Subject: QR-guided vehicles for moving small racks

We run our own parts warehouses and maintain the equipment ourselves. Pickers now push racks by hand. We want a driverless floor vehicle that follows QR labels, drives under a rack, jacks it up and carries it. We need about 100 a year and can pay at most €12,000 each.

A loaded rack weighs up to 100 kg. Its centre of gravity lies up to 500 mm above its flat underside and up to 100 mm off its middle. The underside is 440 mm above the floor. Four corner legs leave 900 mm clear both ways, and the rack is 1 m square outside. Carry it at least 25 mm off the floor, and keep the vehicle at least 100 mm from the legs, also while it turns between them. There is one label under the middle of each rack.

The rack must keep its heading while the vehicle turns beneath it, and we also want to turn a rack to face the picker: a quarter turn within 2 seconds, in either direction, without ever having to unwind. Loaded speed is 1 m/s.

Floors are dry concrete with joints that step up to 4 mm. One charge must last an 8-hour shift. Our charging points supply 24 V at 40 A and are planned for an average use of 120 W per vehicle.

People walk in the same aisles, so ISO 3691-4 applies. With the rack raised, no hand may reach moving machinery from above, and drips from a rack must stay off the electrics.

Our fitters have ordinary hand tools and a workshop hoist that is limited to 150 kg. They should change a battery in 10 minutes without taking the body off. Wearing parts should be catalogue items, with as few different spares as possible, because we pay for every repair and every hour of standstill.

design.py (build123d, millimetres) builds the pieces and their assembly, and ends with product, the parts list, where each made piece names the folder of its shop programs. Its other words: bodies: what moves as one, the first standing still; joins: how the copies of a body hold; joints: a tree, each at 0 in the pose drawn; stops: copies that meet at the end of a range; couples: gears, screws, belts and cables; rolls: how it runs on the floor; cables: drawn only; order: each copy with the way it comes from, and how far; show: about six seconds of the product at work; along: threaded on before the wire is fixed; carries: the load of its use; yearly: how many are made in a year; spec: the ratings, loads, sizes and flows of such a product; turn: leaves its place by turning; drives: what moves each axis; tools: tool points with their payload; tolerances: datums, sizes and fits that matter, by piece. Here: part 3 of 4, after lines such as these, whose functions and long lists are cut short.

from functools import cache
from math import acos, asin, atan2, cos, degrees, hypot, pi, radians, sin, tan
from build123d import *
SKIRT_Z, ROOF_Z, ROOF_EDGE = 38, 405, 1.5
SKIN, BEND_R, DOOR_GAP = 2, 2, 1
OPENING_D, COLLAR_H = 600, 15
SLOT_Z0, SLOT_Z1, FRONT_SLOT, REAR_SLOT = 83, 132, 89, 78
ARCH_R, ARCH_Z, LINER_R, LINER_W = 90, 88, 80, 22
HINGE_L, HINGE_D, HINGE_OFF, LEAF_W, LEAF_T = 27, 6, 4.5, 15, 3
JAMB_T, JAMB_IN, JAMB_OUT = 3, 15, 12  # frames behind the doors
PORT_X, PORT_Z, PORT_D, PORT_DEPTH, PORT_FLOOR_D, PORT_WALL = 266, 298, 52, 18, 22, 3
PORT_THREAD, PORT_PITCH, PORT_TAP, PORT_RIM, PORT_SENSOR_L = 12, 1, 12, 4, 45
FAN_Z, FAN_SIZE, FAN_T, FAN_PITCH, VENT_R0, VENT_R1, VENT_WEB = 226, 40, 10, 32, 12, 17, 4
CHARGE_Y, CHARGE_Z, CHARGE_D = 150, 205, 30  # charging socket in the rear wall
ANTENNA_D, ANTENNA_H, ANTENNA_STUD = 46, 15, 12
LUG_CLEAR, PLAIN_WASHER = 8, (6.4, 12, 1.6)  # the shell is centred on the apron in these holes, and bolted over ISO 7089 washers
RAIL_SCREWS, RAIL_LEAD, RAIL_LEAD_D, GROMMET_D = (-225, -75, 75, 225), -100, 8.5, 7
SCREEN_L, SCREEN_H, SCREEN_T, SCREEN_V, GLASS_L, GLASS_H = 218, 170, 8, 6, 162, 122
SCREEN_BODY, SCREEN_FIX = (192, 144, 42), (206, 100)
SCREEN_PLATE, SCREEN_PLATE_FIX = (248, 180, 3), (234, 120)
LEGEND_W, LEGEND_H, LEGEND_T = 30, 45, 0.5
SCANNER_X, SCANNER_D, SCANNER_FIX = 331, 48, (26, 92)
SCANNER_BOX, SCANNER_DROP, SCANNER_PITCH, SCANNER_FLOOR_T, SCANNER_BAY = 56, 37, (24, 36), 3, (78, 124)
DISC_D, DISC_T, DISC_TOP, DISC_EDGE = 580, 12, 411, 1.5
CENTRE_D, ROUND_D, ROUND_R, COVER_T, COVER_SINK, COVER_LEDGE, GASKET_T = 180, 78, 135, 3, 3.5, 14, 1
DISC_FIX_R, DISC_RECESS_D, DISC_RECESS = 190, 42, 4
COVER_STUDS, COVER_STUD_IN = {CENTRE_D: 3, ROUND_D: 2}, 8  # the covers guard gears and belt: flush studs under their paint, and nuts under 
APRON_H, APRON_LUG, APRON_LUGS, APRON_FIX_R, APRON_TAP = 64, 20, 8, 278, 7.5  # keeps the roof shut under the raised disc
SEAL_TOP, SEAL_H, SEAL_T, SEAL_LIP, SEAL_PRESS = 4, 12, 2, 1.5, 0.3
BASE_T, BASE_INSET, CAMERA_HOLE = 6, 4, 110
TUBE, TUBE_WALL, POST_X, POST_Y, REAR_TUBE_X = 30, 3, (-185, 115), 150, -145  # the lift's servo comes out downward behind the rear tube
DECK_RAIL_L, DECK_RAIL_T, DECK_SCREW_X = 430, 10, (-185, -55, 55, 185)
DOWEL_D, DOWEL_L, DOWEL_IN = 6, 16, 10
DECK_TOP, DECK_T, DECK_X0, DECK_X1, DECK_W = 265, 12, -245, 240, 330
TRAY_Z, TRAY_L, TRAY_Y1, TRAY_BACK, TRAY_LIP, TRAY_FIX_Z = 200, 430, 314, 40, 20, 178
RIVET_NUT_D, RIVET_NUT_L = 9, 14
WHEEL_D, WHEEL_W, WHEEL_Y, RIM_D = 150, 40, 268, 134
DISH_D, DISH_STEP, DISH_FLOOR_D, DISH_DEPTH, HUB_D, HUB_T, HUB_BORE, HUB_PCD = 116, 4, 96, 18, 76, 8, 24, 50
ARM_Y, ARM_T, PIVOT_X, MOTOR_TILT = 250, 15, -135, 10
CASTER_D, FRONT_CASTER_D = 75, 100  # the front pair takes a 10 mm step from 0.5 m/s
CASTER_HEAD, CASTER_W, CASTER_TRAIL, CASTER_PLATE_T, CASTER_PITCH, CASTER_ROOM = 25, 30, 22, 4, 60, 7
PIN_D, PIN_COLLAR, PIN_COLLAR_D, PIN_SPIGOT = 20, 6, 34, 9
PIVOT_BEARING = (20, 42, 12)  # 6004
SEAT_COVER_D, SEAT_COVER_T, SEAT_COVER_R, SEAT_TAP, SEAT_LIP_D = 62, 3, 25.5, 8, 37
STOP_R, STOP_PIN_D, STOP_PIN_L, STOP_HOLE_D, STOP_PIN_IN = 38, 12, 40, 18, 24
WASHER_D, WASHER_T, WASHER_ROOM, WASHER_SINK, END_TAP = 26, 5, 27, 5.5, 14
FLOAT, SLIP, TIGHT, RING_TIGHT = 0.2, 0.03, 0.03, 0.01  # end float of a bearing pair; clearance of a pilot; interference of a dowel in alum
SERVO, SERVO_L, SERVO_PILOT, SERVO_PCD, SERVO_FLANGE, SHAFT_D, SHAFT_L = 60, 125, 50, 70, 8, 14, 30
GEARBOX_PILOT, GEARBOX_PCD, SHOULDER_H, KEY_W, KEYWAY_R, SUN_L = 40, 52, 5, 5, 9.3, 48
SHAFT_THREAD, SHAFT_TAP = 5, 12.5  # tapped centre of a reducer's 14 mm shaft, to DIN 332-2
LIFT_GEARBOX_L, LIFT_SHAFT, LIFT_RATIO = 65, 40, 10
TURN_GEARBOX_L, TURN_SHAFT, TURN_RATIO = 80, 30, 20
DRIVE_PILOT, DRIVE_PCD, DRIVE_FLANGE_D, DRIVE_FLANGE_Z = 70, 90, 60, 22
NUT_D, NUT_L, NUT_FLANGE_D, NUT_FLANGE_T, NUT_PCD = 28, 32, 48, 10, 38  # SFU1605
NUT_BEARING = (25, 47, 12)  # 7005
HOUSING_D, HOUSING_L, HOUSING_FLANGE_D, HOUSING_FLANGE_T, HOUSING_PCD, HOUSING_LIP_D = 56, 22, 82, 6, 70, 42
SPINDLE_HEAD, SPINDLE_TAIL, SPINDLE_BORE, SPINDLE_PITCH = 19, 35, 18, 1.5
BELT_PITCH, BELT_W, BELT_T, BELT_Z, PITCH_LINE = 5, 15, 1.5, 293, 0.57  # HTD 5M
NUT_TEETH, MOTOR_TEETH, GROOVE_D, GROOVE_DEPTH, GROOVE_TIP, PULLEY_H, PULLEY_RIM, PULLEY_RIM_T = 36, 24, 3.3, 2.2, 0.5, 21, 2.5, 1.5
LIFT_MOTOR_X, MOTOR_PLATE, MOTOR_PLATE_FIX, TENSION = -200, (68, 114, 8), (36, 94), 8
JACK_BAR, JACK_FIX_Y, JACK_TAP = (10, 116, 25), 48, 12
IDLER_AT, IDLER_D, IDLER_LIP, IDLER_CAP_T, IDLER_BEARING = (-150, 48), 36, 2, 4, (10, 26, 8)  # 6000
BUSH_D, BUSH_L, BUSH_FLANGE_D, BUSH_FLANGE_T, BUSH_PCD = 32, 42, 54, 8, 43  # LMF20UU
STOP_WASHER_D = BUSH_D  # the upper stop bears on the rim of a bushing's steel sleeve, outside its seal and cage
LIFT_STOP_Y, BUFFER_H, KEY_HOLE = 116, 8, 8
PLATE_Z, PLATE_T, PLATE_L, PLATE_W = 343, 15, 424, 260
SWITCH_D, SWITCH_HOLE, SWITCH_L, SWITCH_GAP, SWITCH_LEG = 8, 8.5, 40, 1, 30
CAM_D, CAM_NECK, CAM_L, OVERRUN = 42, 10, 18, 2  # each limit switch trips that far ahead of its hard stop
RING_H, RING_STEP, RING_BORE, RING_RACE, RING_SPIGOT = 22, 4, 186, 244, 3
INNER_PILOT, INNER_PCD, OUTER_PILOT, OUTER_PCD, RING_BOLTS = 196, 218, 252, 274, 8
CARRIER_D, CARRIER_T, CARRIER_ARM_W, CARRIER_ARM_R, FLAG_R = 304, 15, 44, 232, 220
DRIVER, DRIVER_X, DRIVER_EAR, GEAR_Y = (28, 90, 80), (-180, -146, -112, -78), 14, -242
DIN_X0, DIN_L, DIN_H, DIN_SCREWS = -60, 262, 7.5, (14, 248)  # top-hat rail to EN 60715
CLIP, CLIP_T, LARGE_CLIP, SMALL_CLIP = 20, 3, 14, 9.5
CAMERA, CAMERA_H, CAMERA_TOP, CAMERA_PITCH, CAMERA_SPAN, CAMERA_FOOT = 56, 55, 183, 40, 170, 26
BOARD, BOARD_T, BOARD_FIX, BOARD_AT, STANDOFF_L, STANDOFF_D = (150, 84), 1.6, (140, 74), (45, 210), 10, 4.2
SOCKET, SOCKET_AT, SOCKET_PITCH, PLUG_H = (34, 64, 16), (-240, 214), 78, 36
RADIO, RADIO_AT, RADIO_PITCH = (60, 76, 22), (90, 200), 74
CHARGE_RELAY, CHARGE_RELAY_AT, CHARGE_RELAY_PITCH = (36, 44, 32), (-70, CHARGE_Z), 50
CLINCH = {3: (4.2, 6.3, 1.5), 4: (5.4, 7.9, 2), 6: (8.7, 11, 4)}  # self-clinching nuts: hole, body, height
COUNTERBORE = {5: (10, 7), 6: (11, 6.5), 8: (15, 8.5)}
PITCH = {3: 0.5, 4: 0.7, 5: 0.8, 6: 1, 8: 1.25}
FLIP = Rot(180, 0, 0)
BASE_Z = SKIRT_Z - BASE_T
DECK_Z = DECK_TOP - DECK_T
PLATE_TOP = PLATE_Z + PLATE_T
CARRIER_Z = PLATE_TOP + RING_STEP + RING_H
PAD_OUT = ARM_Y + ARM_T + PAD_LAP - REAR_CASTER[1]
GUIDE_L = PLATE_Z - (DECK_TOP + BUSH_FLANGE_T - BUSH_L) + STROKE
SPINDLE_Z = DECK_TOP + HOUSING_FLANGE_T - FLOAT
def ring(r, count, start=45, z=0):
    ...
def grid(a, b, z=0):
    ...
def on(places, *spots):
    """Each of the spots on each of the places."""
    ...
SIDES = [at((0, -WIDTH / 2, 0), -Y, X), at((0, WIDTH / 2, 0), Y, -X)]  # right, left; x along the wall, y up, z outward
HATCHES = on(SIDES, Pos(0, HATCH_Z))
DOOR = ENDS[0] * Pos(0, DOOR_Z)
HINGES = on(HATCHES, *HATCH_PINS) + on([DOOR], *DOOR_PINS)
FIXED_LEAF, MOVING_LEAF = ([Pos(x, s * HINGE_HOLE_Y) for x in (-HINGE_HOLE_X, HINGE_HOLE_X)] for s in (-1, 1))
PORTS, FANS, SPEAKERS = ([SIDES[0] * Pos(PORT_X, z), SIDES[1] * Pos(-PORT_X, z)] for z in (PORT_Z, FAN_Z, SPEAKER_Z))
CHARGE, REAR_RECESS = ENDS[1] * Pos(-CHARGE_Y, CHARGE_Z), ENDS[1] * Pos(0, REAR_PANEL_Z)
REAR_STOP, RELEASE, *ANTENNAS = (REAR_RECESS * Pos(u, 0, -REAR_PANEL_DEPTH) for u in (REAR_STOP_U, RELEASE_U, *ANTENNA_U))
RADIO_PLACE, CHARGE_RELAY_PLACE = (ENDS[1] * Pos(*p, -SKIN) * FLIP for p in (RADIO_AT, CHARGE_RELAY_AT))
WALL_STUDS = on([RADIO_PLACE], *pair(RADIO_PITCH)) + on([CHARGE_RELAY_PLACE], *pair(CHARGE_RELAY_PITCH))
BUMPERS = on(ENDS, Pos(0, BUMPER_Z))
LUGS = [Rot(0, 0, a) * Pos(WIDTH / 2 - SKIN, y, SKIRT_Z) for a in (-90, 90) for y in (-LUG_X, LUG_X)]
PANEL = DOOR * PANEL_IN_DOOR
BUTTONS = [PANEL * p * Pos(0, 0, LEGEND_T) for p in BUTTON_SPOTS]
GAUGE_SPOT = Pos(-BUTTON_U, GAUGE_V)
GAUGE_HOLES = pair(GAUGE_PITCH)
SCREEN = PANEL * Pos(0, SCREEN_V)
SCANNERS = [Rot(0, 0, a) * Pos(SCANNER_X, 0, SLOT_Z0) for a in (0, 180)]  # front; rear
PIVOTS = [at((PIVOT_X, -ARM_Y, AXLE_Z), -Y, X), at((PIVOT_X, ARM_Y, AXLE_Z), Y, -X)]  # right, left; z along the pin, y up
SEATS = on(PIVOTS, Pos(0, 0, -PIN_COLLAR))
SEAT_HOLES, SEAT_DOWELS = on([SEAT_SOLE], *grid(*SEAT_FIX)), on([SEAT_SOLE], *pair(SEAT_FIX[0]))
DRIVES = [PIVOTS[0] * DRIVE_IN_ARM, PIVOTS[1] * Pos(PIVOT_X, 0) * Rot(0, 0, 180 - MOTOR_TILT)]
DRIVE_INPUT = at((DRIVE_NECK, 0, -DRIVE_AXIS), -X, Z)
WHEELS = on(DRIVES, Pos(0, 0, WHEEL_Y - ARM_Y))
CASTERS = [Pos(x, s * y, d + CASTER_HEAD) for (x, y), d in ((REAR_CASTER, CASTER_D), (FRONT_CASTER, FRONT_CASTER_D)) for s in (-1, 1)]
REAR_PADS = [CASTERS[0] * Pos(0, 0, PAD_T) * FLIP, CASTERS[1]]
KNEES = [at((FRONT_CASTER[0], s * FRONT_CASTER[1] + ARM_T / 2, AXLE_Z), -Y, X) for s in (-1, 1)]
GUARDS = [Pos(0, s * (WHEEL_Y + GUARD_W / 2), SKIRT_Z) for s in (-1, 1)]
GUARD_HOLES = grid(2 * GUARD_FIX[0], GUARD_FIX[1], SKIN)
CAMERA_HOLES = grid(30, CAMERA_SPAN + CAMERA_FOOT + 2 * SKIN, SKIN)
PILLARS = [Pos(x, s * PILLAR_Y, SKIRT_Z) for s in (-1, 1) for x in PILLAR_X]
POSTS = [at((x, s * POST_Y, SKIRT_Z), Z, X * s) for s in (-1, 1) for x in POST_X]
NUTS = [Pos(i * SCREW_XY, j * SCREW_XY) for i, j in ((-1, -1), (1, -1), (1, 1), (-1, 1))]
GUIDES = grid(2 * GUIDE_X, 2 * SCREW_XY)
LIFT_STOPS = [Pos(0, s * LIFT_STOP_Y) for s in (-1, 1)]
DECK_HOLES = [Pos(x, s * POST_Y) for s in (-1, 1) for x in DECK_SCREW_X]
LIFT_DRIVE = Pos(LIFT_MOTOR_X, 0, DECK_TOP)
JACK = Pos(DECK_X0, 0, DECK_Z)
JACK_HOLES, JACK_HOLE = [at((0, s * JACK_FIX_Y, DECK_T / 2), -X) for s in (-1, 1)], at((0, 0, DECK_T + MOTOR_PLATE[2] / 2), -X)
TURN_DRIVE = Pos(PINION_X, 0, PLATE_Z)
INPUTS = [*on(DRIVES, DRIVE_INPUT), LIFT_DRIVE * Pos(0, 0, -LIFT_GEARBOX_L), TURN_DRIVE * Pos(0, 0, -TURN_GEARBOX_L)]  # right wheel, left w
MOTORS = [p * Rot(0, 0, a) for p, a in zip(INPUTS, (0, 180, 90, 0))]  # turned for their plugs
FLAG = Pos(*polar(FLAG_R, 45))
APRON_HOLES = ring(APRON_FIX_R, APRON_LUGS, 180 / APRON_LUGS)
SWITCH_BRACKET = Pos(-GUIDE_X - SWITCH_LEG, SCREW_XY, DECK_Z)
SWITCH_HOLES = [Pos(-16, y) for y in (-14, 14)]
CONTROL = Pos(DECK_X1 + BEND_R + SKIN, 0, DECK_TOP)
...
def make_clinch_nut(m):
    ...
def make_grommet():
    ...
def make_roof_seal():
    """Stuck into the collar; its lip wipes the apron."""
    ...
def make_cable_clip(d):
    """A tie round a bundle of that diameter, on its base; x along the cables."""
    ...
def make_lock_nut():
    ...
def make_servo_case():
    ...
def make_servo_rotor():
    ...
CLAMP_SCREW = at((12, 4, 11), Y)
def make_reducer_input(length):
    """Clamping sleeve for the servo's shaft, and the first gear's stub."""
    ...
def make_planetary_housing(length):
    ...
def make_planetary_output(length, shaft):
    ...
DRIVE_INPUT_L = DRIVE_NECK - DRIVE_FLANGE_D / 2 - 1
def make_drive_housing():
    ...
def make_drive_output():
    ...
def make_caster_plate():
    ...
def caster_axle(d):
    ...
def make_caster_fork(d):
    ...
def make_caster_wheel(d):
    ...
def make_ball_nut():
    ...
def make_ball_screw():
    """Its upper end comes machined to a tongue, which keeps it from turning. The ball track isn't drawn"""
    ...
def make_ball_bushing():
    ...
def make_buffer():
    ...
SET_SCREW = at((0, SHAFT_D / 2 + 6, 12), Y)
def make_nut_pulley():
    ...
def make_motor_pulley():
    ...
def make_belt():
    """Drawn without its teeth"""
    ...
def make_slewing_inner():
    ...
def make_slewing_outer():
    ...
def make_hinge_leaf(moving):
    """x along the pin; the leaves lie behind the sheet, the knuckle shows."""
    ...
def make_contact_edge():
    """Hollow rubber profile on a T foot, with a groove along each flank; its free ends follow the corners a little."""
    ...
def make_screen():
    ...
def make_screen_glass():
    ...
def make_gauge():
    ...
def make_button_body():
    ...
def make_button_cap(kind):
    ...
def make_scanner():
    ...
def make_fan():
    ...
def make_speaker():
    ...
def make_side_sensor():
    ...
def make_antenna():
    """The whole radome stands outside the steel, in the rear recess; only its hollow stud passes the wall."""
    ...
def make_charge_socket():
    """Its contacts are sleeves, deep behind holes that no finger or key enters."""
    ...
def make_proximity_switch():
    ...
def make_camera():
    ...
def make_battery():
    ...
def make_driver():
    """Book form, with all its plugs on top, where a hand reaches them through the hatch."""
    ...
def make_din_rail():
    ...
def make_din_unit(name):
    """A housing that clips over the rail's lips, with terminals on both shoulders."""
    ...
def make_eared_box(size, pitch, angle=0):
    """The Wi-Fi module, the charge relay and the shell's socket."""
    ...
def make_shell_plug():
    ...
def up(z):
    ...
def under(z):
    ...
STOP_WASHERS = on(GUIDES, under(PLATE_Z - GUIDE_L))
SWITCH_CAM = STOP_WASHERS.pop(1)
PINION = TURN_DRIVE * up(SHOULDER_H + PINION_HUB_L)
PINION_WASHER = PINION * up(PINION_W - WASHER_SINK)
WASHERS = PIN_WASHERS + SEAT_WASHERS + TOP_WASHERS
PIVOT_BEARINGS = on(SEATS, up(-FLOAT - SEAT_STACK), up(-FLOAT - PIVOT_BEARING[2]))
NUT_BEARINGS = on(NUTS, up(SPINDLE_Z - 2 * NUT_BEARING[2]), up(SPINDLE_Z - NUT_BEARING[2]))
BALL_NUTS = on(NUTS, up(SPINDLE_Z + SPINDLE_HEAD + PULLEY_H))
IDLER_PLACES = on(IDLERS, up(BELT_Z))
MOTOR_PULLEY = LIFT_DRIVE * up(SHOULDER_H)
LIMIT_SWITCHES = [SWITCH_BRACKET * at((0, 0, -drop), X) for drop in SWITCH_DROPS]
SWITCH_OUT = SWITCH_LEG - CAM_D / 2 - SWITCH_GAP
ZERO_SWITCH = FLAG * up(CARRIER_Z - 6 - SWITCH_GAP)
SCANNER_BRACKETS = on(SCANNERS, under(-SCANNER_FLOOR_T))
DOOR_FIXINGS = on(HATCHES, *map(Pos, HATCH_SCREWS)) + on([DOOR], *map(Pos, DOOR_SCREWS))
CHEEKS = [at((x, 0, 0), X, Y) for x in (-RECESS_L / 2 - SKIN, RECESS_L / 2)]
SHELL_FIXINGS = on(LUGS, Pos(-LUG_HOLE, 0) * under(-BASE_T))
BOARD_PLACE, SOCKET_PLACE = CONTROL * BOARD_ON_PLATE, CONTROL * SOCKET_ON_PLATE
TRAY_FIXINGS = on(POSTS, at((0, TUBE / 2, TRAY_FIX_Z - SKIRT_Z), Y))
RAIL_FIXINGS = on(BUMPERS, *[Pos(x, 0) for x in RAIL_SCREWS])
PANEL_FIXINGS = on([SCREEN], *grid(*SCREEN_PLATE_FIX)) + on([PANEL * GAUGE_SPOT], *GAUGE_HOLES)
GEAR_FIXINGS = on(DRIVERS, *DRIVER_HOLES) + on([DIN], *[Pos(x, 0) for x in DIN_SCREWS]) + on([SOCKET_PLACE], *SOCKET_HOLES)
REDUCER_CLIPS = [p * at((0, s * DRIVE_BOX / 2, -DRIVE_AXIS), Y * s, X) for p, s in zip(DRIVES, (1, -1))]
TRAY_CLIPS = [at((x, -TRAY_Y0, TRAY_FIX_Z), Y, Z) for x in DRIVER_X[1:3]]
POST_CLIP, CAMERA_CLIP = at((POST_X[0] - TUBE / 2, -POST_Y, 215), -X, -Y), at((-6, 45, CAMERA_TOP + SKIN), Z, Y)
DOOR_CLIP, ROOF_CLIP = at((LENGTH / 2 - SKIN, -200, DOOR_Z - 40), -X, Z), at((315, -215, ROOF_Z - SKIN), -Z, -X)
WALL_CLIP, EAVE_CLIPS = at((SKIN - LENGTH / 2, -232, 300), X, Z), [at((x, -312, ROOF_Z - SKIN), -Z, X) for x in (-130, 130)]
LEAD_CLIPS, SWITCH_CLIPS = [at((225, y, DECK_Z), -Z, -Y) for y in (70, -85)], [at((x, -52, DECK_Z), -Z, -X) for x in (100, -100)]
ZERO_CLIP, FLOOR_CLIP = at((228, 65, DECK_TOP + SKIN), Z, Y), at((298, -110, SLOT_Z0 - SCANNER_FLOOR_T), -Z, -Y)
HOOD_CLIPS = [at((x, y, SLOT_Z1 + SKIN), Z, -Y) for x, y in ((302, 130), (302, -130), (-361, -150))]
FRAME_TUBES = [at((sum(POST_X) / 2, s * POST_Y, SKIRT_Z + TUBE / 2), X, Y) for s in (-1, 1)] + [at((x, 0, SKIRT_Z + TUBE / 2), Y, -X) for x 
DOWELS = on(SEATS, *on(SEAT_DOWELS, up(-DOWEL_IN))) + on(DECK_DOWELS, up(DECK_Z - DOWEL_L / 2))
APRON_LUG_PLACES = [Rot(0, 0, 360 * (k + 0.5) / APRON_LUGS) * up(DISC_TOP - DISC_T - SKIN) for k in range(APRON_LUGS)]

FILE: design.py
if __name__ == "__main__":
    assembly = Compound(children=[
        up(BASE_Z) * make_base_plate(),  # Base plate-1
        *[p * make_post() for p in POSTS],  # Post
        *[p * make_frame_tube() for p in FRAME_TUBES],  # Frame tube
        *[Pos(0, s * POST_Y, DECK_Z - DECK_RAIL_T) * make_deck_rail() for s in (-1, 1)],  # Deck rail
        *[p * make_wheel_guard() for p in GUARDS],  # Wheel guard
        *[p * make_button_screw(6, 8) for p in on(GUARDS, *GUARD_HOLES) + on([up(SKIRT_Z)], *CAMERA_HOLES)],  # Foot screw, thread lock
        up(SKIRT_Z) * make_camera_bracket(),  # Camera bracket-1
        up(CAMERA_TOP) * make_camera(),  # Code camera-1
        *[p * make_button_screw(4, 8) for p in grid(CAMERA_PITCH, CAMERA_PITCH, CAMERA_TOP + SKIN)],  # Camera screw, thread lock

        *[p * make_pivot_seat() for p in SEATS],  # Pivot seat
        *[p * up(BASE_T) * make_button_screw(6, 16) for p in on(SEATS, *SEAT_HOLES)],  # Seat screw, thread lock
        *[p * make_dowel(DOWEL_D, DOWEL_L) for p in DOWELS],  # Dowel
        *[p * make_ring(27.6, 42, 12) for p in PIVOT_BEARINGS],  # Pivot bearing outer
        *[p * make_ring(20, 27, 12) for p in PIVOT_BEARINGS],  # Pivot bearing inner
        *[p * up(-FLOAT - PIVOT_BEARING[2] - SPACER_L) * make_spacer(*OUTER_SPACER) for p in SEATS],  # Outer spacer
        *[p * up(-FLOAT - PIVOT_BEARING[2] - SPACER_L) * make_spacer(*INNER_SPACER) for p in SEATS],  # Inner spacer
        *[p * make_seat_cover() for p in SEATS],  # Seat cover
        *[p * make_flat_screw(3, 8) for p in on(SEATS, *ring(SEAT_COVER_R, 4, z=SEAT_COVER_T))],  # Seat cover screw, thread lock
        *[p * Pos(0, STOP_R, -STOP_PIN_IN) * make_dowel(STOP_PIN_D, STOP_PIN_L) for p in SEATS],  # Stop pin
        *[p * make_pivot_pin() for p in PIVOTS],  # Pivot pin
        *[p * make_end_washer() for p in WASHERS],  # End washer
        *[p * make_end_washer(d=STOP_WASHER_D) for p in STOP_WASHERS],  # Stop washer
        *[p * up(WASHER_T) * make_flat_screw(6, 16) for p in WASHERS[:8] + STOP_WASHERS],  # End screw, thread lock
        *[p * up(WASHER_T) * make_flat_screw(6, 25) for p in WASHERS[8:]],  # Guide screw, thread lock
        PIVOTS[0] * make_rocker(1),  # Right rocker-1
        PIVOTS[1] * make_rocker(-1),  # Left rocker-1
        *[p * make_caster_pad(PAD_OUT) for p in REAR_PADS],  # Rear caster pad
        *[p * make_caster_bracket() for p in KNEES],  # Caster bracket
        *[p * make_caster_pad() for p in CASTERS[2:]],  # Caster pad
        *[p * make_caster_plate() for p in CASTERS[:2]],  # Caster plate
        *[p * make_caster_fork(CASTER_D) for p in CASTERS[:2]],  # Caster fork
        *[p * caster_axle(CASTER_D) * make_caster_wheel(CASTER_D) for p in CASTERS[:2]],  # Caster wheel
        *[p * make_caster_plate() for p in CASTERS[2:]],  # Front caster plate
        *[p * make_caster_fork(FRONT_CASTER_D) for p in CASTERS[2:]],  # Front caster fork
        *[p * caster_axle(FRONT_CASTER_D) * make_caster_wheel(FRONT_CASTER_D) for p in CASTERS[2:]],  # Front caster wheel
        *[p * FLIP * make_cap_screw(6, 12) for p in on(CASTERS, *grid(CASTER_PITCH, CASTER_PITCH, -CASTER_PLATE_T))],  # Caster screw, thread lock

        *[p * make_servo_case() for p in MOTORS],  # Servo motor
        *[p * make_servo_rotor() for p in MOTORS],  # Servo rotor
        *[p * FLIP * make_cap_screw(5, 16) for p in on(MOTORS, *ring(SERVO_PCD / 2, 4, z=-SERVO_FLANGE))],  # Servo screw, thread lock
        *[p * CLAMP_SCREW * make_cap_screw(4, 12) for p in INPUTS],  # Clamp screw
        *[p * make_drive_housing() for p in DRIVES],  # Wheel reducer
        *[p * make_reducer_input(DRIVE_INPUT_L) for p in INPUTS[:2]],  # Wheel reducer input
        *[p * make_drive_output() for p in DRIVES],  # Wheel reducer output
        *[p * make_cap_screw(6, 16) for p in on(DRIVES, *ring(DRIVE_PCD / 2, 4, z=ARM_T - COUNTERBORE[6][1]))],  # Wheel reducer screw, thread lock
        *[p * make_wheel_rim() for p in WHEELS],  # Wheel rim
        *[p * make_tread() for p in WHEELS],  # Tread
        *[p * up(WHEEL_W - DISH_DEPTH) * make_hub_plate() for p in WHEELS],  # Hub plate
        *[p * make_cap_screw(6, 35) for p in on(WHEELS, *ring(HUB_PCD / 2, 6, 0, WHEEL_W - DISH_DEPTH + HUB_T))],  # Wheel screw, thread lock

        up(DECK_TOP) * make_deck(),  # Deck-1
        *[p * up(DECK_TOP) * make_cap_screw(6, 20) for p in DECK_HOLES],  # Deck screw, thread lock
        *[p * up(DECK_TOP) * make_nut_housing() for p in NUTS],  # Nut housing
        *[p * make_ring(39, 47, 12) for p in NUT_BEARINGS],  # Nut bearing outer
        *[p * make_ring(25, 38.8, 12) for p in NUT_BEARINGS],  # Nut bearing inner
        *[p * up(DECK_TOP + HOUSING_FLANGE_T) * make_bearing_retainer() for p in NUTS],  # Bearing retainer
        *[p * make_cap_screw(5, 16) for p in on(NUTS, *ring(HOUSING_PCD / 2, 4, z=DECK_TOP + HOUSING_FLANGE_T + SKIN))],  # Housing screw, thread lock
        *[p * up(SPINDLE_Z) * make_nut_spindle() for p in NUTS],  # Nut spindle
        *[p * make_lock_nut() for p in NUT_BEARINGS[::2]],  # Lock nut
        *[p * up(-PULLEY_H) * make_nut_pulley() for p in BALL_NUTS],  # Nut pulley
        *[p * make_ball_nut() for p in BALL_NUTS],  # Ball nut
        *[p * make_cap_screw(5, 40) for p in on(BALL_NUTS, *ring(NUT_PCD / 2, 4, z=NUT_FLANGE_T))],  # Ball nut screw, thread lock
        *[p * up(PLATE_Z) * make_ball_screw() for p in NUTS],  # Ball screw
        *[p * up(DECK_TOP) * make_ball_bushing() for p in GUIDES],  # Ball bushing
        *[p * make_cap_screw(5, 16) for p in on(GUIDES, *ring(BUSH_PCD / 2, 4, z=DECK_TOP + BUSH_FLANGE_T))],  # Bushing screw, thread lock
        *[p * up(PLATE_Z) * make_guide_shaft() for p in GUIDES],  # Guide shaft
        *[p * up(DECK_TOP) * make_pillar(LIFT_STOP_L) for p in LIFT_STOPS],  # Lift stop
        *[p * under(DECK_Z) * make_cap_screw(6, 20) for p in LIFT_STOPS],  # Lift stop screw, thread lock
        *[p * up(PLATE_Z - BUFFER_H) * make_buffer() for p in LIFT_STOPS],  # Buffer
        LIFT_DRIVE * make_motor_plate(),  # Motor plate-1
        *[LIFT_DRIVE * p * make_ring(*PLAIN_WASHER) for p in grid(*MOTOR_PLATE_FIX, MOTOR_PLATE[2])],  # Washer
        *[LIFT_DRIVE * p * make_cap_screw(6, 20) for p in grid(*MOTOR_PLATE_FIX, MOTOR_PLATE[2] + PLAIN_WASHER[2])],  # Tension screw
        JACK * make_jack_bar(),  # Jack bar-1
        *[JACK * p * up(JACK_BAR[0]) * make_cap_screw(5, 20) for p in JACK_HOLES],  # Jack bar screw, thread lock
        JACK * JACK_HOLE * up(JACK_BAR[0]) * make_hex_bolt(4, 30),  # Jack screw-1
        LIFT_DRIVE * make_planetary_housing(LIFT_GEARBOX_L),  # Lift reducer-1
        INPUTS[2] * make_reducer_input(SUN_L),  # Lift reducer input-1
        LIFT_DRIVE * make_planetary_output(LIFT_GEARBOX_L, LIFT_SHAFT),  # Lift reducer output-1
        *[LIFT_DRIVE * p * make_cap_screw(5, 16) for p in ring(GEARBOX_PCD / 2, 4, z=MOTOR_PLATE[2])],  # Reducer screw, thread lock
        MOTOR_PULLEY * make_motor_pulley(),  # Motor pulley-1
        MOTOR_PULLEY * SET_SCREW * make_set_screw(5, 6),  # Set screw, thread lock-1
        *[p * up(-IDLER_Z) * make_idler_post() for p in IDLER_PLACES],  # Idler post
        *[p * make_ring(15.7, 26, 8) for p in on(IDLER_PLACES, up(0), up(IDLER_BEARING[2]))],  # Idler bearing outer
        *[p * make_ring(10, 15.1, 8) for p in on(IDLER_PLACES, up(0), up(IDLER_BEARING[2]))],  # Idler bearing inner
        *[p * make_idler_roller() for p in IDLER_PLACES],  # Idler roller
        *[p * up(IDLER_STACK) * make_idler_cap() for p in IDLER_PLACES],  # Idler cap
        *[p * up(IDLER_STACK + IDLER_CAP_T) * make_cap_screw(6, 60) for p in IDLER_PLACES],  # Idler screw, thread lock
        up(BELT_Z) * make_belt(),  # Lift belt-1

        SWITCH_CAM * make_switch_cam(),  # Switch cam-1
        SWITCH_CAM * up(CAM_L) * make_flat_screw(6, 30),  # Cam screw, thread lock-1
        SWITCH_BRACKET * make_switch_bracket(),  # Switch bracket-1
        *[SWITCH_BRACKET * p * under(-SKIN) * make_button_screw(6, 12) for p in SWITCH_HOLES],  # Bracket screw, thread lock
        *[p * make_proximity_switch() for p in on(LIMIT_SWITCHES, up(SWITCH_OUT)) + [ZERO_SWITCH]],  # Proximity switch
        *[p * make_hex_nut(8, 13, 4) for p in on(LIMIT_SWITCHES, up(0), up(-SKIN - 4)) + on([FLAG], up(PLATE_TOP), up(PLATE_Z - 4))],  # Switch nut
        up(PLATE_Z) * make_lift_plate(),  # Lift plate-1

        TURN_DRIVE * make_planetary_housing(TURN_GEARBOX_L),  # Turn reducer-1
        INPUTS[3] * make_reducer_input(SUN_L),  # Turn reducer input-1
        TURN_DRIVE * make_planetary_output(TURN_GEARBOX_L, TURN_SHAFT),  # Turn reducer output-1
        *[TURN_DRIVE * p * make_cap_screw(5, 16) for p in ring(GEARBOX_PCD / 2, 4, z=PLATE_T - COUNTERBORE[5][1])],  # Reducer screw, thread lock
        PINION * make_pinion(),  # Pinion-1
        PINION_WASHER * make_end_washer(SHAFT_THREAD),  # Pinion washer-1
        PINION_WASHER * up(WASHER_T) * make_flat_screw(SHAFT_THREAD, 16),  # Pinion screw, thread lock-1
        up(PLATE_TOP) * make_slewing_inner(),  # Slewing ring inner-1
        up(PLATE_TOP) * make_slewing_outer(),  # Slewing ring gear-1
        *[p * make_cap_screw(8, 35) for p in ring(INNER_PCD / 2, RING_BOLTS, 180 / RING_BOLTS, PLATE_TOP + RING_H)],  # Ring screw, thread lock
        up(CARRIER_Z) * make_disc_carrier(),  # Disc carrier-1
        *[p * make_cap_screw(8, 20) for p in ring(OUTER_PCD / 2, RING_BOLTS, 180 / RING_BOLTS, CARRIER_Z + CARRIER_T - COUNTERBORE[8][1])],  # Carrier screw, thread lock
        FLAG * under(CARRIER_Z) * make_cap_screw(6, 12),  # Flag screw, thread lock-1
        up(DISC_TOP) * make_disc(),  # Disc-1
        up(DISC_TOP - DISC_T - APRON_H) * make_disc_apron(),  # Disc apron-1
        *[p * make_apron_lug() for p in APRON_LUG_PLACES],  # Apron lug
        *[p * under(DISC_TOP - DISC_T - SKIN) * make_button_screw(4, 8) for p in APRON_HOLES],  # Apron screw, thread lock
        *[p * make_flat_screw(8, 20) for p in ring(DISC_FIX_R, 4, z=DISC_TOP - DISC_RECESS)],  # Disc screw, thread lock
        up(DISC_TOP - COVER_SINK) * make_disc_cover(CENTRE_D),  # Centre cover-1
        *[p * up(DISC_TOP - COVER_SINK) * make_disc_cover(ROUND_D) for p in ROUNDS],  # Service cover
        up(DISC_TOP - COVER_SINK - GASKET_T) * make_cover_gasket(CENTRE_D),  # Centre gasket-1
        *[p * up(DISC_TOP - COVER_SINK - GASKET_T) * make_cover_gasket(ROUND_D) for p in ROUNDS],  # Service gasket
        *[p * under(DISC_TOP - COVER_SINK + COVER_T) * make_stud(4, 18) for p in COVER_FIXINGS],  # Cover stud
        *[p * under(DISC_TOP - DISC_T) * make_nylon_nut() for p in COVER_FIXINGS],  # Cover nut

        *[p * make_pillar(TRAY_PILLAR_L) for p in PILLARS],  # Tray pillar
        *[p * under(-BASE_T) * make_button_screw(6, 16) for p in PILLARS],  # Pillar screw, thread lock
        *[p * under(TRAY_PILLAR_L + SKIN) * make_stud(6, 16) for p in PILLARS],  # Tray stud
        up(TRAY_Z) * Rot(0, 0, 180) * make_tray(-1),  # Driver tray-1
        up(TRAY_Z) * make_tray(1),  # Battery tray-1
        *[p * up(-RIVET_NUT_L) * make_ring(6, RIVET_NUT_D, RIVET_NUT_L) for p in TRAY_FIXINGS],  # Rivet nut
        *[p * up(SKIN) * make_button_screw(6, 16) for p in TRAY_FIXINGS],  # Tray screw, thread lock
        PACK * make_battery(),  # Battery-1
        *[PACK * p * under(-SKIN) * make_clinch_nut(6) for p in PACK_HOLES],  # Clinch nut M6
        *[PACK * p * up(SKIN) * make_button_screw(6, 10) for p in PACK_HOLES],  # Battery screw, thread lock
        *[p * under(-SKIN) * make_clinch_nut(4) for p in GEAR_FIXINGS],  # Clinch nut M4
        *[p * make_driver() for p in DRIVERS],  # Servo driver
        *[p * up(2) * make_button_screw(4, 8) for p in on(DRIVERS, *DRIVER_HOLES)],  # Driver screw, thread lock
        DIN * make_din_rail(),  # DIN rail-1
        *[DIN * Pos(x, 0, 1) * make_button_screw(4, 6) for x in DIN_SCREWS],  # DIN rail screw, thread lock
        Pos(DIN_X["fuse"], GEAR_Y, TRAY_Z) * make_din_unit("fuse"),  # Main fuse-1
        Pos(DIN_X["isolator"], GEAR_Y, TRAY_Z) * make_din_unit("isolator"),  # Isolator-1
        Pos(DIN_X["contactor"], GEAR_Y, TRAY_Z) * make_din_unit("contactor"),  # Contactor-1
        Pos(DIN_X["precharge"], GEAR_Y, TRAY_Z) * make_din_unit("precharge"),  # Precharge relay-1
        Pos(DIN_X["diodes"], GEAR_Y, TRAY_Z) * make_din_unit("diodes"),  # Diode terminal-1
        Pos(DIN_X["terminals"], GEAR_Y, TRAY_Z) * make_din_unit("terminals"),  # Terminal block-1
        Pos(DIN_X["logic fuse"], GEAR_Y, TRAY_Z) * make_din_unit("logic fuse"),  # Logic fuse-1
        *[Pos(DIN_X[end], GEAR_Y, TRAY_Z) * make_din_unit("rear end") for end in ("rear end", "front end")],  # End bracket
        Pos(DIN_X["converter"], GEAR_Y, TRAY_Z) * make_din_unit("converter"),  # Converter-1
        Pos(DIN_X["relay"], GEAR_Y, TRAY_Z) * make_din_unit("relay"),  # Safety relay-1
        CANOPY * make_cable_guard(),  # Cable guard-1
        *[CANOPY * p * up(SKIN) * make_button_screw(5, 10) for p in CANOPY_HOLES],  # Cable guard screw, thread lock
        CONTROL * make_control_plate(),  # Control plate-1
        *[CONTROL * p * up(SKIN) * make_button_screw(6, 12) for p in CONTROL_HOLES],  # Bracket screw, thread lock
        *[BOARD_PLACE * p * make_ring(3, STANDOFF_D, STANDOFF_L) for p in grid(*BOARD_FIX, -SKIN)],  # Standoff
        BOARD_PLACE * up(STANDOFF_L - SKIN) * make_controller_board(),  # Controller board-1
        *[BOARD_PLACE * p * make_button_screw(3, 8) for p in grid(*BOARD_FIX, STANDOFF_L - SKIN + BOARD_T)],  # Board screw
        SOCKET_PLACE * make_eared_box(SOCKET, SOCKET_PITCH, 90),  # Shell socket-1
        *[SOCKET_PLACE * p * up(2) * make_button_screw(4, 8) for p in SOCKET_HOLES],  # Socket screw, thread lock
        SOCKET_PLACE * up(SOCKET[2]) * make_shell_plug(),  # Shell plug-1
        *[p * make_cable_clip(LARGE_CLIP) for p in [*REDUCER_CLIPS, *TRAY_CLIPS, POST_CLIP, CAMERA_CLIP, DOOR_CLIP, ROOF_CLIP, *EAVE_CLIPS, WALL_CLIP]],  # Large cable clip
        *[p * make_cable_clip(SMALL_CLIP) for p in [*LEAD_CLIPS, *SWITCH_CLIPS, ZERO_CLIP, *HOOD_CLIPS, FLOOR_CLIP]],  # Small cable clip

        up(0) * make_wall(-1),  # Right wall-1
        up(0) * make_wall(1),  # Left wall-1
        up(ROOF_Z - SKIN) * make_roof(),  # Roof-1
        up(ROOF_Z - SKIN - COLLAR_H) * make_roof_collar(),  # Roof collar-1
        up(ROOF_Z - SEAL_TOP) * make_roof_seal(),  # Roof seal-1
        up(SLOT_Z0 - SCANNER_FLOOR_T) * make_slot_floor(rear=False),  # Front slot floor-1
        up(SLOT_Z0) * make_slot_hood(FRONT_SLOT),  # Front slot hood-1
        up(SLOT_Z0 - SCANNER_FLOOR_T) * Rot(0, 0, 180) * make_slot_floor(rear=True),  # Rear slot floor-1
        up(SLOT_Z0) * Rot(0, 0, 180) * make_rear_slot_wall(),  # Rear slot wall-1
        up(SLOT_Z1) * Rot(0, 0, 180) * make_rear_slot_hood(),  # Rear slot hood-1
        REAR_RECESS * make_rear_recess(),  # Rear recess-1
        *[REAR_RECESS * p * make_rear_cheek() for p in CHEEKS],  # Rear cheek
        *[p * make_shell_lug() for p in LUGS],  # Shell lug
        *[p * make_ring(*PLAIN_WASHER) for p in SHELL_FIXINGS],  # Washer
        *[p * up(PLAIN_WASHER[2]) * make_hex_bolt(6, 16) for p in SHELL_FIXINGS],  # Shell screw, thread lock
        *[p * Pos(0, ARCH_Z, -2 * SKIN) * make_arch_liner() for p in SIDES],  # Arch liner
        *[p * make_port_cup() for p in PORTS],  # Port cup
        *[p * up(1 - PORT_DEPTH) * make_side_sensor() for p in PORTS],  # Side sensor
        *[p * make_antenna() for p in ANTENNAS],  # Antenna
        *[p * FLIP * make_hex_nut(PORT_THREAD, 18, 6) for p in on(PORTS, up(-PORT_DEPTH - PORT_TAP)) + on(ANTENNAS, up(-SKIN))],  # Thin nut
        RADIO_PLACE * make_eared_box(RADIO, RADIO_PITCH),  # Wi-Fi module-1
        CHARGE_RELAY_PLACE * make_eared_box(CHARGE_RELAY, CHARGE_RELAY_PITCH),  # Charge relay-1
        *[p * up(-SKIN) * make_stud(4, 10) for p in WALL_STUDS],  # Wall stud
        *[p * up(2) * make_nylon_nut() for p in WALL_STUDS],  # Stud nut
        RELEASE * make_button_body(),  # Brake release-1
        RELEASE * make_button_cap("start"),  # Brake release button-1
        *[p * up(-SKIN) * make_fan() for p in FANS],  # Fan
        *[p * make_button_screw(3, 8) for p in on(FANS, *grid(FAN_PITCH, FAN_PITCH))],  # Fan screw
        *[p * up(-SKIN) * make_speaker() for p in SPEAKERS],  # Speaker
        CHARGE * make_charge_socket(),  # Charging socket-1
        CHARGE * up(-SKIN - 5) * make_hex_nut(CHARGE_D, 36, 5),  # Socket nut-1
        *[p * make_bumper_rail() for p in BUMPERS],  # Bumper rail
        *[p * under(-SKIN) * make_clinch_nut(3) for p in RAIL_FIXINGS + PANEL_FIXINGS],  # Clinch nut M3
        *[p * up(3) * make_flat_screw(3, 8) for p in RAIL_FIXINGS],  # Rail screw, thread lock
        *[p * Pos(RAIL_LEAD, 0) * make_grommet() for p in BUMPERS],  # Grommet
        *[p * make_contact_edge() for p in BUMPERS],  # Contact edge
        *[p * make_scanner() for p in SCANNERS],  # Laser scanner
        *[p * make_scanner_bracket() for p in SCANNER_BRACKETS],  # Scanner bracket
        *[p * make_button_screw(4, 8) for p in on(SCANNER_BRACKETS, *grid(*SCANNER_PITCH, SCANNER_DROP - SCANNER_FLOOR_T + SKIN))],  # Scanner screw, thread lock
        *[p * make_button_screw(3, 5) for p in on(SCANNER_BRACKETS, *grid(*SCANNER_FIX, SKIN))],  # Scanner bracket screw, thread lock
        *[p * up(-SKIN - JAMB_T) * make_hatch_frame() for p in HATCHES],  # Hatch frame
        *[p * up(-SKIN) * make_hatch() for p in HATCHES],  # Hatch
        DOOR * up(-SKIN - JAMB_T) * make_door_frame(),  # Door frame-1
        DOOR * up(-SKIN) * make_door(),  # Door-1
        *[p * make_hinge_leaf(False) for p in HINGES],  # Hinge
        *[p * make_hinge_leaf(True) for p in HINGES],  # Hinge leaf
        *[p * make_flat_screw(3, 6) for p in on(HINGES, *FIXED_LEAF)],  # Hinge screw, thread lock
        *[p * make_flat_screw(3, 6) for p in on(HINGES, *MOVING_LEAF)],  # Leaf screw, thread lock
        *[p * make_flat_screw(3, 6) for p in DOOR_FIXINGS],  # Door screw
        DOOR * make_door_recess(),  # Door recess-1
        *[DOOR * p * make_recess_cheek() for p in CHEEKS],  # Recess cheek
        SCREEN * make_screen_plate(),  # Screen plate-1
        *[SCREEN * p * make_flat_screw(3, 8) for p in grid(*SCREEN_PLATE_FIX, SCREEN_PLATE[2])],  # Screen plate screw, thread lock
        SCREEN * up(SCREEN_PLATE[2]) * make_screen(),  # Touchscreen-1
        SCREEN * up(SCREEN_PLATE[2] + SCREEN_T - 2) * make_screen_glass(),  # Touchscreen glass-1
        *[SCREEN * p * FLIP * make_button_screw(4, 8) for p in grid(*SCREEN_FIX)],  # Screen screw, thread lock
        PANEL * GAUGE_SPOT * make_gauge(),  # Battery gauge-1
        *[PANEL * GAUGE_SPOT * p * up(3) * make_button_screw(3, 8) for p in GAUGE_HOLES],  # Gauge screw
        *[p * up(-LEGEND_T) * make_legend_plate() for p in BUTTONS],  # Legend plate
        *[p * up(-SKIN - 4) * make_hex_nut(22, 25, 4) for p in [*on(BUTTONS, up(-LEGEND_T)), RELEASE, REAR_STOP]],  # Button nut
        *[p * make_button_body() for p in (BUTTONS[0], REAR_STOP)],  # Emergency stop
        *[p * make_button_cap("stop") for p in (BUTTONS[0], REAR_STOP)],  # Emergency stop button
        BUTTONS[1] * make_button_body(),  # Start switch-1
        BUTTONS[1] * make_button_cap("start"),  # Start button-1
        BUTTONS[2] * make_button_body(),  # Selector switch-1
        BUTTONS[2] * make_button_cap("selector"),  # Selector knob-1
        BUTTONS[3] * make_button_body(),  # Buzzer-1
        BUTTONS[3] * make_button_cap("buzzer"),  # Buzzer lens-1
    ])


# ======== The product

UNLOCKED = ("Ball screw", "Door screw", "Tension screw", "Jack screw", "Clamp screw", "Board screw", "Fan screw", "Gauge screw")  # worked in service, part of a unit, or next to plastics


def called(name):
    return f"{name}, thread lock" if name.endswith(" screw") and name not in UNLOCKED else name


def copies(name, first=1, last=None):
    return [f"{called(name)}-{k}" for k in range(first, (last or first) + 1)]


def nth(name, k, each):
    """The k-th set (from 0) of each copies."""
    return copies(name, k * each + 1, (k + 1) * each)


def xyz(v):
    return [round(c, 3) + 0.0 for c in (v.position if isinstance(v, Location) else Vector(v))]


def way(place):
    return Plane(place).z_dir


def made(material, finish):
    return {"material": material, "finish": finish}


def bought(name, finish, grams=None, threads=(), **more):
    return {"bought": name, "finish": finish, **({"grams": grams} if grams else {}), **({"threads": list(threads)} if threads else {}), **more}


def tapped(places, m, depth, pitch=None, male=False):
    return [{"male": male, "d": m, "pitch": pitch or PITCH[m], "from": xyz(p), "to": xyz(p * up(-depth))} for p in places]


def adapter_threads(place):
    return tapped([place * p * FLIP for p in ring(SERVO_PCD / 2, 4)], 5, 12)


STEEL, SHEET, ALU, TURNING = "mild steel S235", "steel DC01", "aluminium 6061-T6", "free-cutting steel 11SMnPb30"
WHITE, DARK, ZINC, BRIGHT, BLACK = "#ecece6 paint", "#2b2c2e paint", "zinc steel", "aluminium", "black plastic"
MADE = {
    **{n: made(SHEET, WHITE) for n in ("Right wall", "Left wall", "Roof", "Roof collar", "Front slot floor", "Front slot hood", "Rear slot floor", "Rear slot hood", "Arch liner", "Hatch frame",
                                       "Door frame", "Hatch", "Door", "Door recess", "Recess cheek", "Screen plate")},
    "Shell lug": made(STEEL, WHITE),
    "Port cup": {**made(STEEL, WHITE), "threads": tapped([up(-PORT_DEPTH)], PORT_THREAD, PORT_TAP, PORT_PITCH)},
    **{n: made(STEEL, DARK) for n in ("Base plate", "Post", "Frame tube", "Deck rail", "Right rocker", "Left rocker", "Caster bracket", "Caster pad")},
    "Wheel guard": made(SHEET, DARK),
    **{n: made(SHEET, ZINC) for n in ("Camera bracket", "Scanner bracket", "Switch bracket", "Driver tray", "Battery tray", "Control plate", "Bearing retainer", "Seat cover")},
    **{n: made(STEEL, ZINC) for n in ("Motor plate", "Jack bar", "Hub plate", "Tray pillar", "Lift stop")},
    **{n: made(TURNING, ZINC) for n in ("End washer", "Idler cap", "Switch cam")},
    **{n: made(TURNING, "blackened steel") for n in ("Inner spacer", "Outer spacer", "Idler post")},
    **{n: made("steel C45", "blackened steel") for n in ("Pivot pin", "Nut housing")},
    **{n: made(ALU, BRIGHT) for n in ("Pivot seat", "Deck", "Lift plate", "Disc carrier", "Disc", "Idler roller", "Wheel rim")},
    **{n: made("aluminium 5052-H32", WHITE) for n in ("Centre cover", "Service cover")},
    "Nut spindle": {**made("steel C45", "blackened steel"), "threads": tapped([up(SPINDLE_RELIEF[2])], NUT_BEARING[0], SPINDLE_TAIL + SPINDLE_RELIEF[2], SPINDLE_PITCH, True)},
    **{n: made("aluminium 5052-H32", BRIGHT) for n in ("Disc apron", "Apron lug")},
    "Pinion": made("case-hardening steel 16MnCr5", "blackened steel"),
    "Tread": made("TPU", "#55523a plastic"),
    "Legend plate": made("stainless steel 304", "stainless steel"),
    "Bumper rail": made("aluminium 6063-T6", "black paint"),
    "Controller board": made("FR4", "green plastic"),
    **{n: made(SHEET, WHITE) for n in ("Rear slot wall", "Rear recess", "Rear cheek")},
    "Rear caster pad": made(STEEL, DARK),
    "Cable guard": made("aluminium 5052-H32", BRIGHT),
    **{n: made(TURNING, ZINC) for n in ("Pinion washer", "Stop washer")},
}
SCREWS = {
    "ISO4762 M4x12": ("Clamp screw",), "ISO4762 M5x16": ("Servo screw", "Housing screw", "Bushing screw", "Reducer screw"), "ISO4762 M5x20": ("Jack bar screw",), "ISO4762 M5x40": ("Ball nut screw",),
    "ISO4762 M6x12": ("Caster screw", "Flag screw"), "ISO4762 M6x16": ("Wheel reducer screw",), "ISO4762 M6x20": ("Deck screw", "Lift stop screw", "Tension screw"),
    "ISO4762 M6x35": ("Wheel screw",), "ISO4762 M6x60": ("Idler screw",), "ISO4762 M8x20": ("Carrier screw",), "ISO4762 M8x35": ("Ring screw",),
    "ISO7380 M3x5": ("Scanner bracket screw",), "ISO7380 M3x8": ("Board screw", "Fan screw", "Gauge screw"), "ISO7380 M4x6": ("DIN rail screw",),
    "ISO7380 M4x8": ("Camera screw", "Driver screw", "Socket screw", "Scanner screw", "Screen screw", "Apron screw"),
    "ISO7380 M5x10": ("Cable guard screw",), "ISO7380 M6x8": ("Foot screw",), "ISO7380 M6x10": ("Battery screw",), "ISO7380 M6x12": ("Bracket screw",), "ISO7380 M6x16": ("Pillar screw", "Tray screw", "Seat screw"),
    "ISO4017 M4x30": ("Jack screw",), "ISO4017 M6x16": ("Shell screw",), "STUD M4x10": ("Wall stud",), "STUD M4x18": ("Cover stud",), "STUD M6x16": ("Tray stud",), "ISO2338 6x16": ("Dowel",),
    "ISO10642 M3x6": ("Hinge screw", "Leaf screw", "Door screw"), "ISO10642 M3x8": ("Seat cover screw", "Rail screw", "Screen plate screw"),
    "ISO10642 M5x16": ("Pinion screw",), "ISO10642 M6x16": ("End screw",), "ISO10642 M6x25": ("Guide screw",), "ISO10642 M6x30": ("Cam screw",), "ISO10642 M8x20": ("Disc screw",), "ISO4026 M5x6": ("Set screw",), "ISO7089 M6": ("Washer",),
    "ISO4035 M8x1": ("Switch nut",), "ISO4035 M12x1": ("Thin nut",), "ISO10511 M4": ("Stud nut", "Cover nut"), "STANDOFF M3x10": ("Standoff",), **{f"CLINCH M{m}": (f"Clinch nut M{m}",) for m in CLINCH},
    "BEARING 6004": ("Pivot bearing outer", "Pivot bearing inner"), "BEARING 6000": ("Idler bearing outer", "Idler bearing inner"),
}
OUTSIDE_SCREWS = {**dict.fromkeys(("Hinge screw", "Leaf screw", "Door screw", "Screen plate screw", "Gauge screw", "Disc screw", "Wheel screw"), "stainless steel"), "Fan screw": "blackened steel"}
SERVO_NAME = "DC servo motor, frame 60, 24 V 200 W, 0.64 N m, 3000 rpm, with encoder and 1.3 N m spring brake"
WHEEL_REDUCER = "right-angle planetary reducer 20:1, frame 80, flange output on sealed bearings"
LIFT_REDUCER, TURN_REDUCER = (f"planetary reducer {ratio}:1, frame 60, keyed 14 mm shaft" for ratio in (LIFT_RATIO, TURN_RATIO))
CASTER_NAME, FRONT_CASTER_NAME = (f"swivel caster, {d} mm polyurethane wheel, {d + CASTER_HEAD} high, {kg} kg" for d, kg in ((CASTER_D, 120), (FRONT_CASTER_D, 150)))
BALL_SCREW = "ball screw SFU1605, 150 long, end machined, with nut"
SLEWING_RING = "four-point ball slewing ring, sealed, 120 outer teeth of module 2.5"
NUT_BEARING_NAME = "angular-contact ball bearing 7005 2RS, 25 x 47 x 12, in back-to-back pairs"
HINGE_NAME = "stainless butt hinge 27 mm, cranked leaves tapped M3"
SCREEN_NAME = "8 inch touchscreen 24 V 6 W, RS-485"
BUTTON_UNITS = [("Emergency stop", "Emergency stop button", "emergency stop button 22 mm, 40 mm mushroom, 3 NC", "#c0281e plastic"),
                ("Start switch", "Start button", "push button 22 mm, 2 NO", "#12784a plastic"),
                ("Selector switch", "Selector knob", "selector switch 22 mm, on and off, 24 V 3 A", BLACK),
                ("Buzzer", "Buzzer lens", "flashing buzzer 22 mm, 24 V 20 mA", "#7a1c1c plastic")]
RELEASE_UNIT = ("Brake release", "Brake release button", "spring-return push button 22 mm, 1 NO and 1 NC", "#1f4fa0 plastic")
SHELL_CONNECTOR = "rectangular connector, 64 poles, 5 A, keyed and latched, with housing and hood"
CLAMP_THREAD = tapped([CLAMP_SCREW * up(-4.75)], 4, 9)
BOUGHT = {
    **{called(n): {"bought": size, **({"finish": OUTSIDE_SCREWS[n]} if n in OUTSIDE_SCREWS else {})} for size, names in SCREWS.items() for n in names},
    "Stop pin": bought("hardened dowel pin ISO 8734 12 m6 x 40", "steel", 35),
    "Rivet nut": bought("knurled blind rivet nut M6, flush head", ZINC, 4, tapped([up(RIVET_NUT_L)], 6, RIVET_NUT_L)),
    "Grommet": bought("rubber grommet for a 7 mm hole, 4 mm bore", "black rubber", 1, material="rubber"),
    "Roof seal": bought("self-adhesive lip seal 12 x 10, flocked, 1885 long", "black rubber", 90, material="rubber EPDM"),
    **{f"{name} gasket": bought(f"self-adhesive gasket {d - 2 * COVER_LEDGE} x {d - 1} x {GASKET_T}, punched with {COVER_STUDS[d]} holes", "black rubber", grams, material="rubber EPDM")
       for name, d, grams in (("Centre", CENTRE_D, 9), ("Service", ROUND_D, 3))},
    **{f"{size} cable clip": bought(f"self-adhesive tie base 20 x 20 with a {length} mm cable tie", "white plastic", 2) for size, length in (("Large", 120), ("Small", 100))},
    "Servo motor": bought(SERVO_NAME, "black paint", 1150),
    "Servo rotor": bought(SERVO_NAME, "steel", 250),
    "Wheel reducer": bought(WHEEL_REDUCER, BRIGHT, 1700, tapped(ring(DRIVE_PCD / 2, 4), 6, 12) + adapter_threads(DRIVE_INPUT)),
    "Wheel reducer input": bought(WHEEL_REDUCER, "steel", 120, CLAMP_THREAD),
    "Wheel reducer output": bought(WHEEL_REDUCER, "steel", 800, tapped(ring(HUB_PCD / 2, 6, 0, DRIVE_FLANGE_Z), 6, 12)),
    **{name + part: bought(unit, finish, grams, threads) for name, unit, length, shaft, mass in (("Lift reducer", LIFT_REDUCER, LIFT_GEARBOX_L, LIFT_SHAFT, 600), ("Turn reducer", TURN_REDUCER, TURN_GEARBOX_L, TURN_SHAFT, 750))
       for part, finish, grams, threads in (("", BRIGHT, mass, tapped(ring(GEARBOX_PCD / 2, 4), 5, 12) + adapter_threads(up(-length))), (" input", "steel", 90, CLAMP_THREAD), (" output", "steel", 250, tapped([up(shaft)], SHAFT_THREAD, SHAFT_TAP)))},
    "Caster plate": bought(CASTER_NAME, ZINC, 280),
    "Caster fork": bought(CASTER_NAME, ZINC, 260),
    "Caster wheel": bought(CASTER_NAME, "#a33a22 plastic", 200),
    "Front caster plate": bought(FRONT_CASTER_NAME, ZINC, 280),
    "Front caster fork": bought(FRONT_CASTER_NAME, ZINC, 310),
    "Front caster wheel": bought(FRONT_CASTER_NAME, "#a33a22 plastic", 330),
    "Nut bearing outer": bought(NUT_BEARING_NAME, "steel", 40),
    "Nut bearing inner": bought(NUT_BEARING_NAME, "steel", 38),
    "Lock nut": bought("lock nut KM5, M25 x 1.5, self-locking", "blackened steel", 25, tapped([up(0)], NUT_BEARING[0], 7, SPINDLE_PITCH)),
    "Ball nut": bought(BALL_SCREW, "steel", 190),
    "Ball screw": bought(BALL_SCREW, "steel", 220, tapped([up(PIN_SPIGOT)], 6, 14)),
    "Ball bushing": bought("flanged linear ball bushing LMF20UU", "steel", 180),
    "Guide shaft": bought(f"hardened precision shaft 20 h6, {GUIDE_L} long, tapped M6 at both ends", "steel", 416, tapped([up(0), under(-GUIDE_L)], 6, END_TAP)),
    "Buffer": bought("rubber buffer 16 x 8 with M6 stud", "black rubber", 8, tapped([up(0)], 6, 10, male=True)),
    "Motor pulley": bought("timing pulley HTD 5M, 24 teeth, flanged, 14 mm keyed bore", BRIGHT, 75, tapped([SET_SCREW * up(1)], 5, 7)),
    "Nut pulley": bought("timing pulley HTD 5M, 36 teeth, flanged, 28 mm bore, four 5.5 mm holes on 38", BRIGHT, 100),
    "Lift belt": bought("toothed belt HTD 5M, 5 mm pitch, 15 wide, 1145 long", "black rubber", 70, material="rubber CR"),
    "Proximity switch": bought("inductive proximity switch M8, flush, 2 mm range, 24 V PNP", "chrome", 20, tapped([up(0)], SWITCH_D, SWITCH_L, 1, True)),
    "Slewing ring inner": bought(SLEWING_RING, "steel", 3200),
    "Slewing ring gear": bought(SLEWING_RING, "blackened steel", 3900, tapped(ring(OUTER_PCD / 2, RING_BOLTS, 180 / RING_BOLTS, RING_STEP + RING_H), 8, 16)),
    "Code camera": bought("QR code reading camera with ring light, 24 V 6 W, RS-485", "#1d3f73 paint", 250, tapped(grid(CAMERA_PITCH, CAMERA_PITCH), 4, 8)),
    "Battery": bought("LiFePO4 battery pack 24 V 40 Ah with protection board (BMS), thermistor and a fuse at each plug, in a steel case with ears", "#24508f paint", 10000),
    "Servo driver": bought("DC servo driver 24 V 12 A, 35 A peak, CANopen, with logic supply, quick-stop input, two-channel STO, speed and direction outputs, brake output and braking resistor", "#30343a paint", 350),
    "DIN rail": bought("top-hat rail 35 x 7.5", ZINC, 75),
    "Main fuse": bought("fuse holder 14 x 51 with 50 A fuse, rail clip", "light grey plastic", 100),
    "Logic fuse": bought("fuse terminal 5 x 20 with 4 A fuse, rail clip", "grey plastic", 20),
    "End bracket": bought("snap-on end bracket for top-hat rail", "grey plastic", 6),
    "Isolator": bought("isolator switch, 2 poles, 63 A DC, rail clip", "white plastic", 200),
    "Contactor": bought("DC contactor 63 A with mirror contact, 24 V coil with suppressor, rail clip", "light grey plastic", 250),
    "Precharge relay": bought("precharge relay 24 V with 10 ohm resistor and timer, rail clip", "grey plastic", 70),
    "Diode terminal": bought("diode terminal, two 1 A diodes, rail clip", "grey plastic", 15),
    "Terminal block": bought("distribution terminal block, 2 poles, 80 A, with four 25 A fuses, rail clip", "#2e62b0 plastic", 130),
    "Converter": bought("isolated DC/DC converter 24 V to 24 V 60 W, rail clip", "grey plastic", 220),
    "Safety relay": bought("configurable two-channel safety relay, 24 inputs, instant and delayed outputs, 24 V, rail clip", "#e0b81c plastic", 300),
    "Wi-Fi module": bought("Wi-Fi module 24 V 2 W, RS-485, with two antenna sockets", "#30343a paint", 120),
    "Antenna": bought("Wi-Fi puck antenna, 2.4 and 5 GHz, M12 x 1 stud", BLACK, 40, tapped([up(0)], PORT_THREAD, ANTENNA_STUD, PORT_PITCH, True)),
    "Side sensor": bought("diffuse photoelectric sensor M12, 300 mm range, 24 V PNP", BLACK, 25, tapped([up(0)], PORT_THREAD, PORT_SENSOR_L, PORT_PITCH, True)),
    "Shell socket": bought(SHELL_CONNECTOR, "grey plastic", 110),
    "Shell plug": bought(SHELL_CONNECTOR, "grey plastic", 110),
    "Charge relay": bought("relay 70 A, 24 V coil with suppressor, on a flange", BLACK, 70),
    "Fan": bought("fan 40 x 10, 24 V 1.5 W, M3 inserts", BLACK, 18, tapped(grid(FAN_PITCH, FAN_PITCH), 3, FAN_T)),
    "Speaker": bought("voice alarm speaker 50 mm, 24 V 3 W, self-adhesive gasket", BLACK, 60),
    "Charging socket": bought("charging socket, finger-safe female, 2 poles 24 V 40 A and 2 pilot contacts, keyed", BLACK, 60, tapped([up(0)], CHARGE_D, 14, 1.5, True)),
    "Socket nut": bought("back nut M30 x 1.5", BLACK, 6, tapped([up(5)], CHARGE_D, 5, 1.5)),
    "Contact edge": bought("safety contact edge 19 x 15 with 8k2 end resistor, 624 long", "black rubber", 190, material="rubber EPDM"),
    "Laser scanner": bought("laser scanner for obstacles, 24 V 3 W, two zone outputs, 16 field sets chosen by four inputs", BLACK, 170, tapped([p * FLIP for p in grid(*SCANNER_PITCH, -SCANNER_DROP)], 4, 8)),
    "Hinge": bought(HINGE_NAME, "stainless steel", 10, tapped(on(FIXED_LEAF, up(-SKIN)), 3, LEAF_T)),
    "Hinge leaf": bought(HINGE_NAME, "stainless steel", 8, tapped(on(MOVING_LEAF, up(-SKIN)), 3, LEAF_T)),
    "Touchscreen": bought(SCREEN_NAME, BLACK, 850, tapped([p * FLIP for p in grid(*SCREEN_FIX)], 4, 6.5)),
    "Touchscreen glass": bought(SCREEN_NAME, "#5d6466 plastic", 50),

    "Battery gauge": bought("battery gauge 24 V, LED bar", "#141c4a plastic", 30),
    "Button nut": bought("back nut M22 x 1", ZINC, 5, tapped([up(4)], 22, 4, 1)),
    **{body: bought(name, "chrome", 55, tapped([up(0)], 22, 14, 1, True)) for body, _, name, _ in [*BUTTON_UNITS, RELEASE_UNIT]},
    **{cap: bought(name, finish, 10) for _, cap, name, finish in [*BUTTON_UNITS, RELEASE_UNIT]},
}


def one(k, *names):
    return [f"{called(name)}-{k + 1}" for name in names]


def on_pivot(k):
    """What swings with the pin of the k-th pivot."""
    return one(k, "Pivot pin", "Inner spacer", "End washer", "End screw") + one(k + 2, "End washer", "End screw") + nth("Pivot bearing inner", k, 2)


def caster(k, *parts):
    return one(k % 2, *[f"{'Caster' if k < 2 else 'Front caster'} {part}" for part in parts])


def on_pad(k):
    return one(k, "Rear caster pad") + caster(k, "plate") + nth("Caster screw", k, 4)


ARMS = ["Right rocker-1", "Left rocker-1"]
ARM_BODIES = ["right rocker", "left rocker"]
COVERS = ["Centre cover-1", *copies("Service cover", 1, 3)]
GASKETS = ["Centre gasket-1", *copies("Service gasket", 1, 3)]
COVER_STUD_SETS = [copies("Cover stud", 1, 3), *[copies("Cover stud", k, k + 1) for k in (4, 6, 8)]]
HANDS = ["right", "left"]
CASTER_NAMES = [f"{end} {hand} caster" for end in ("rear", "front") for hand in HANDS]
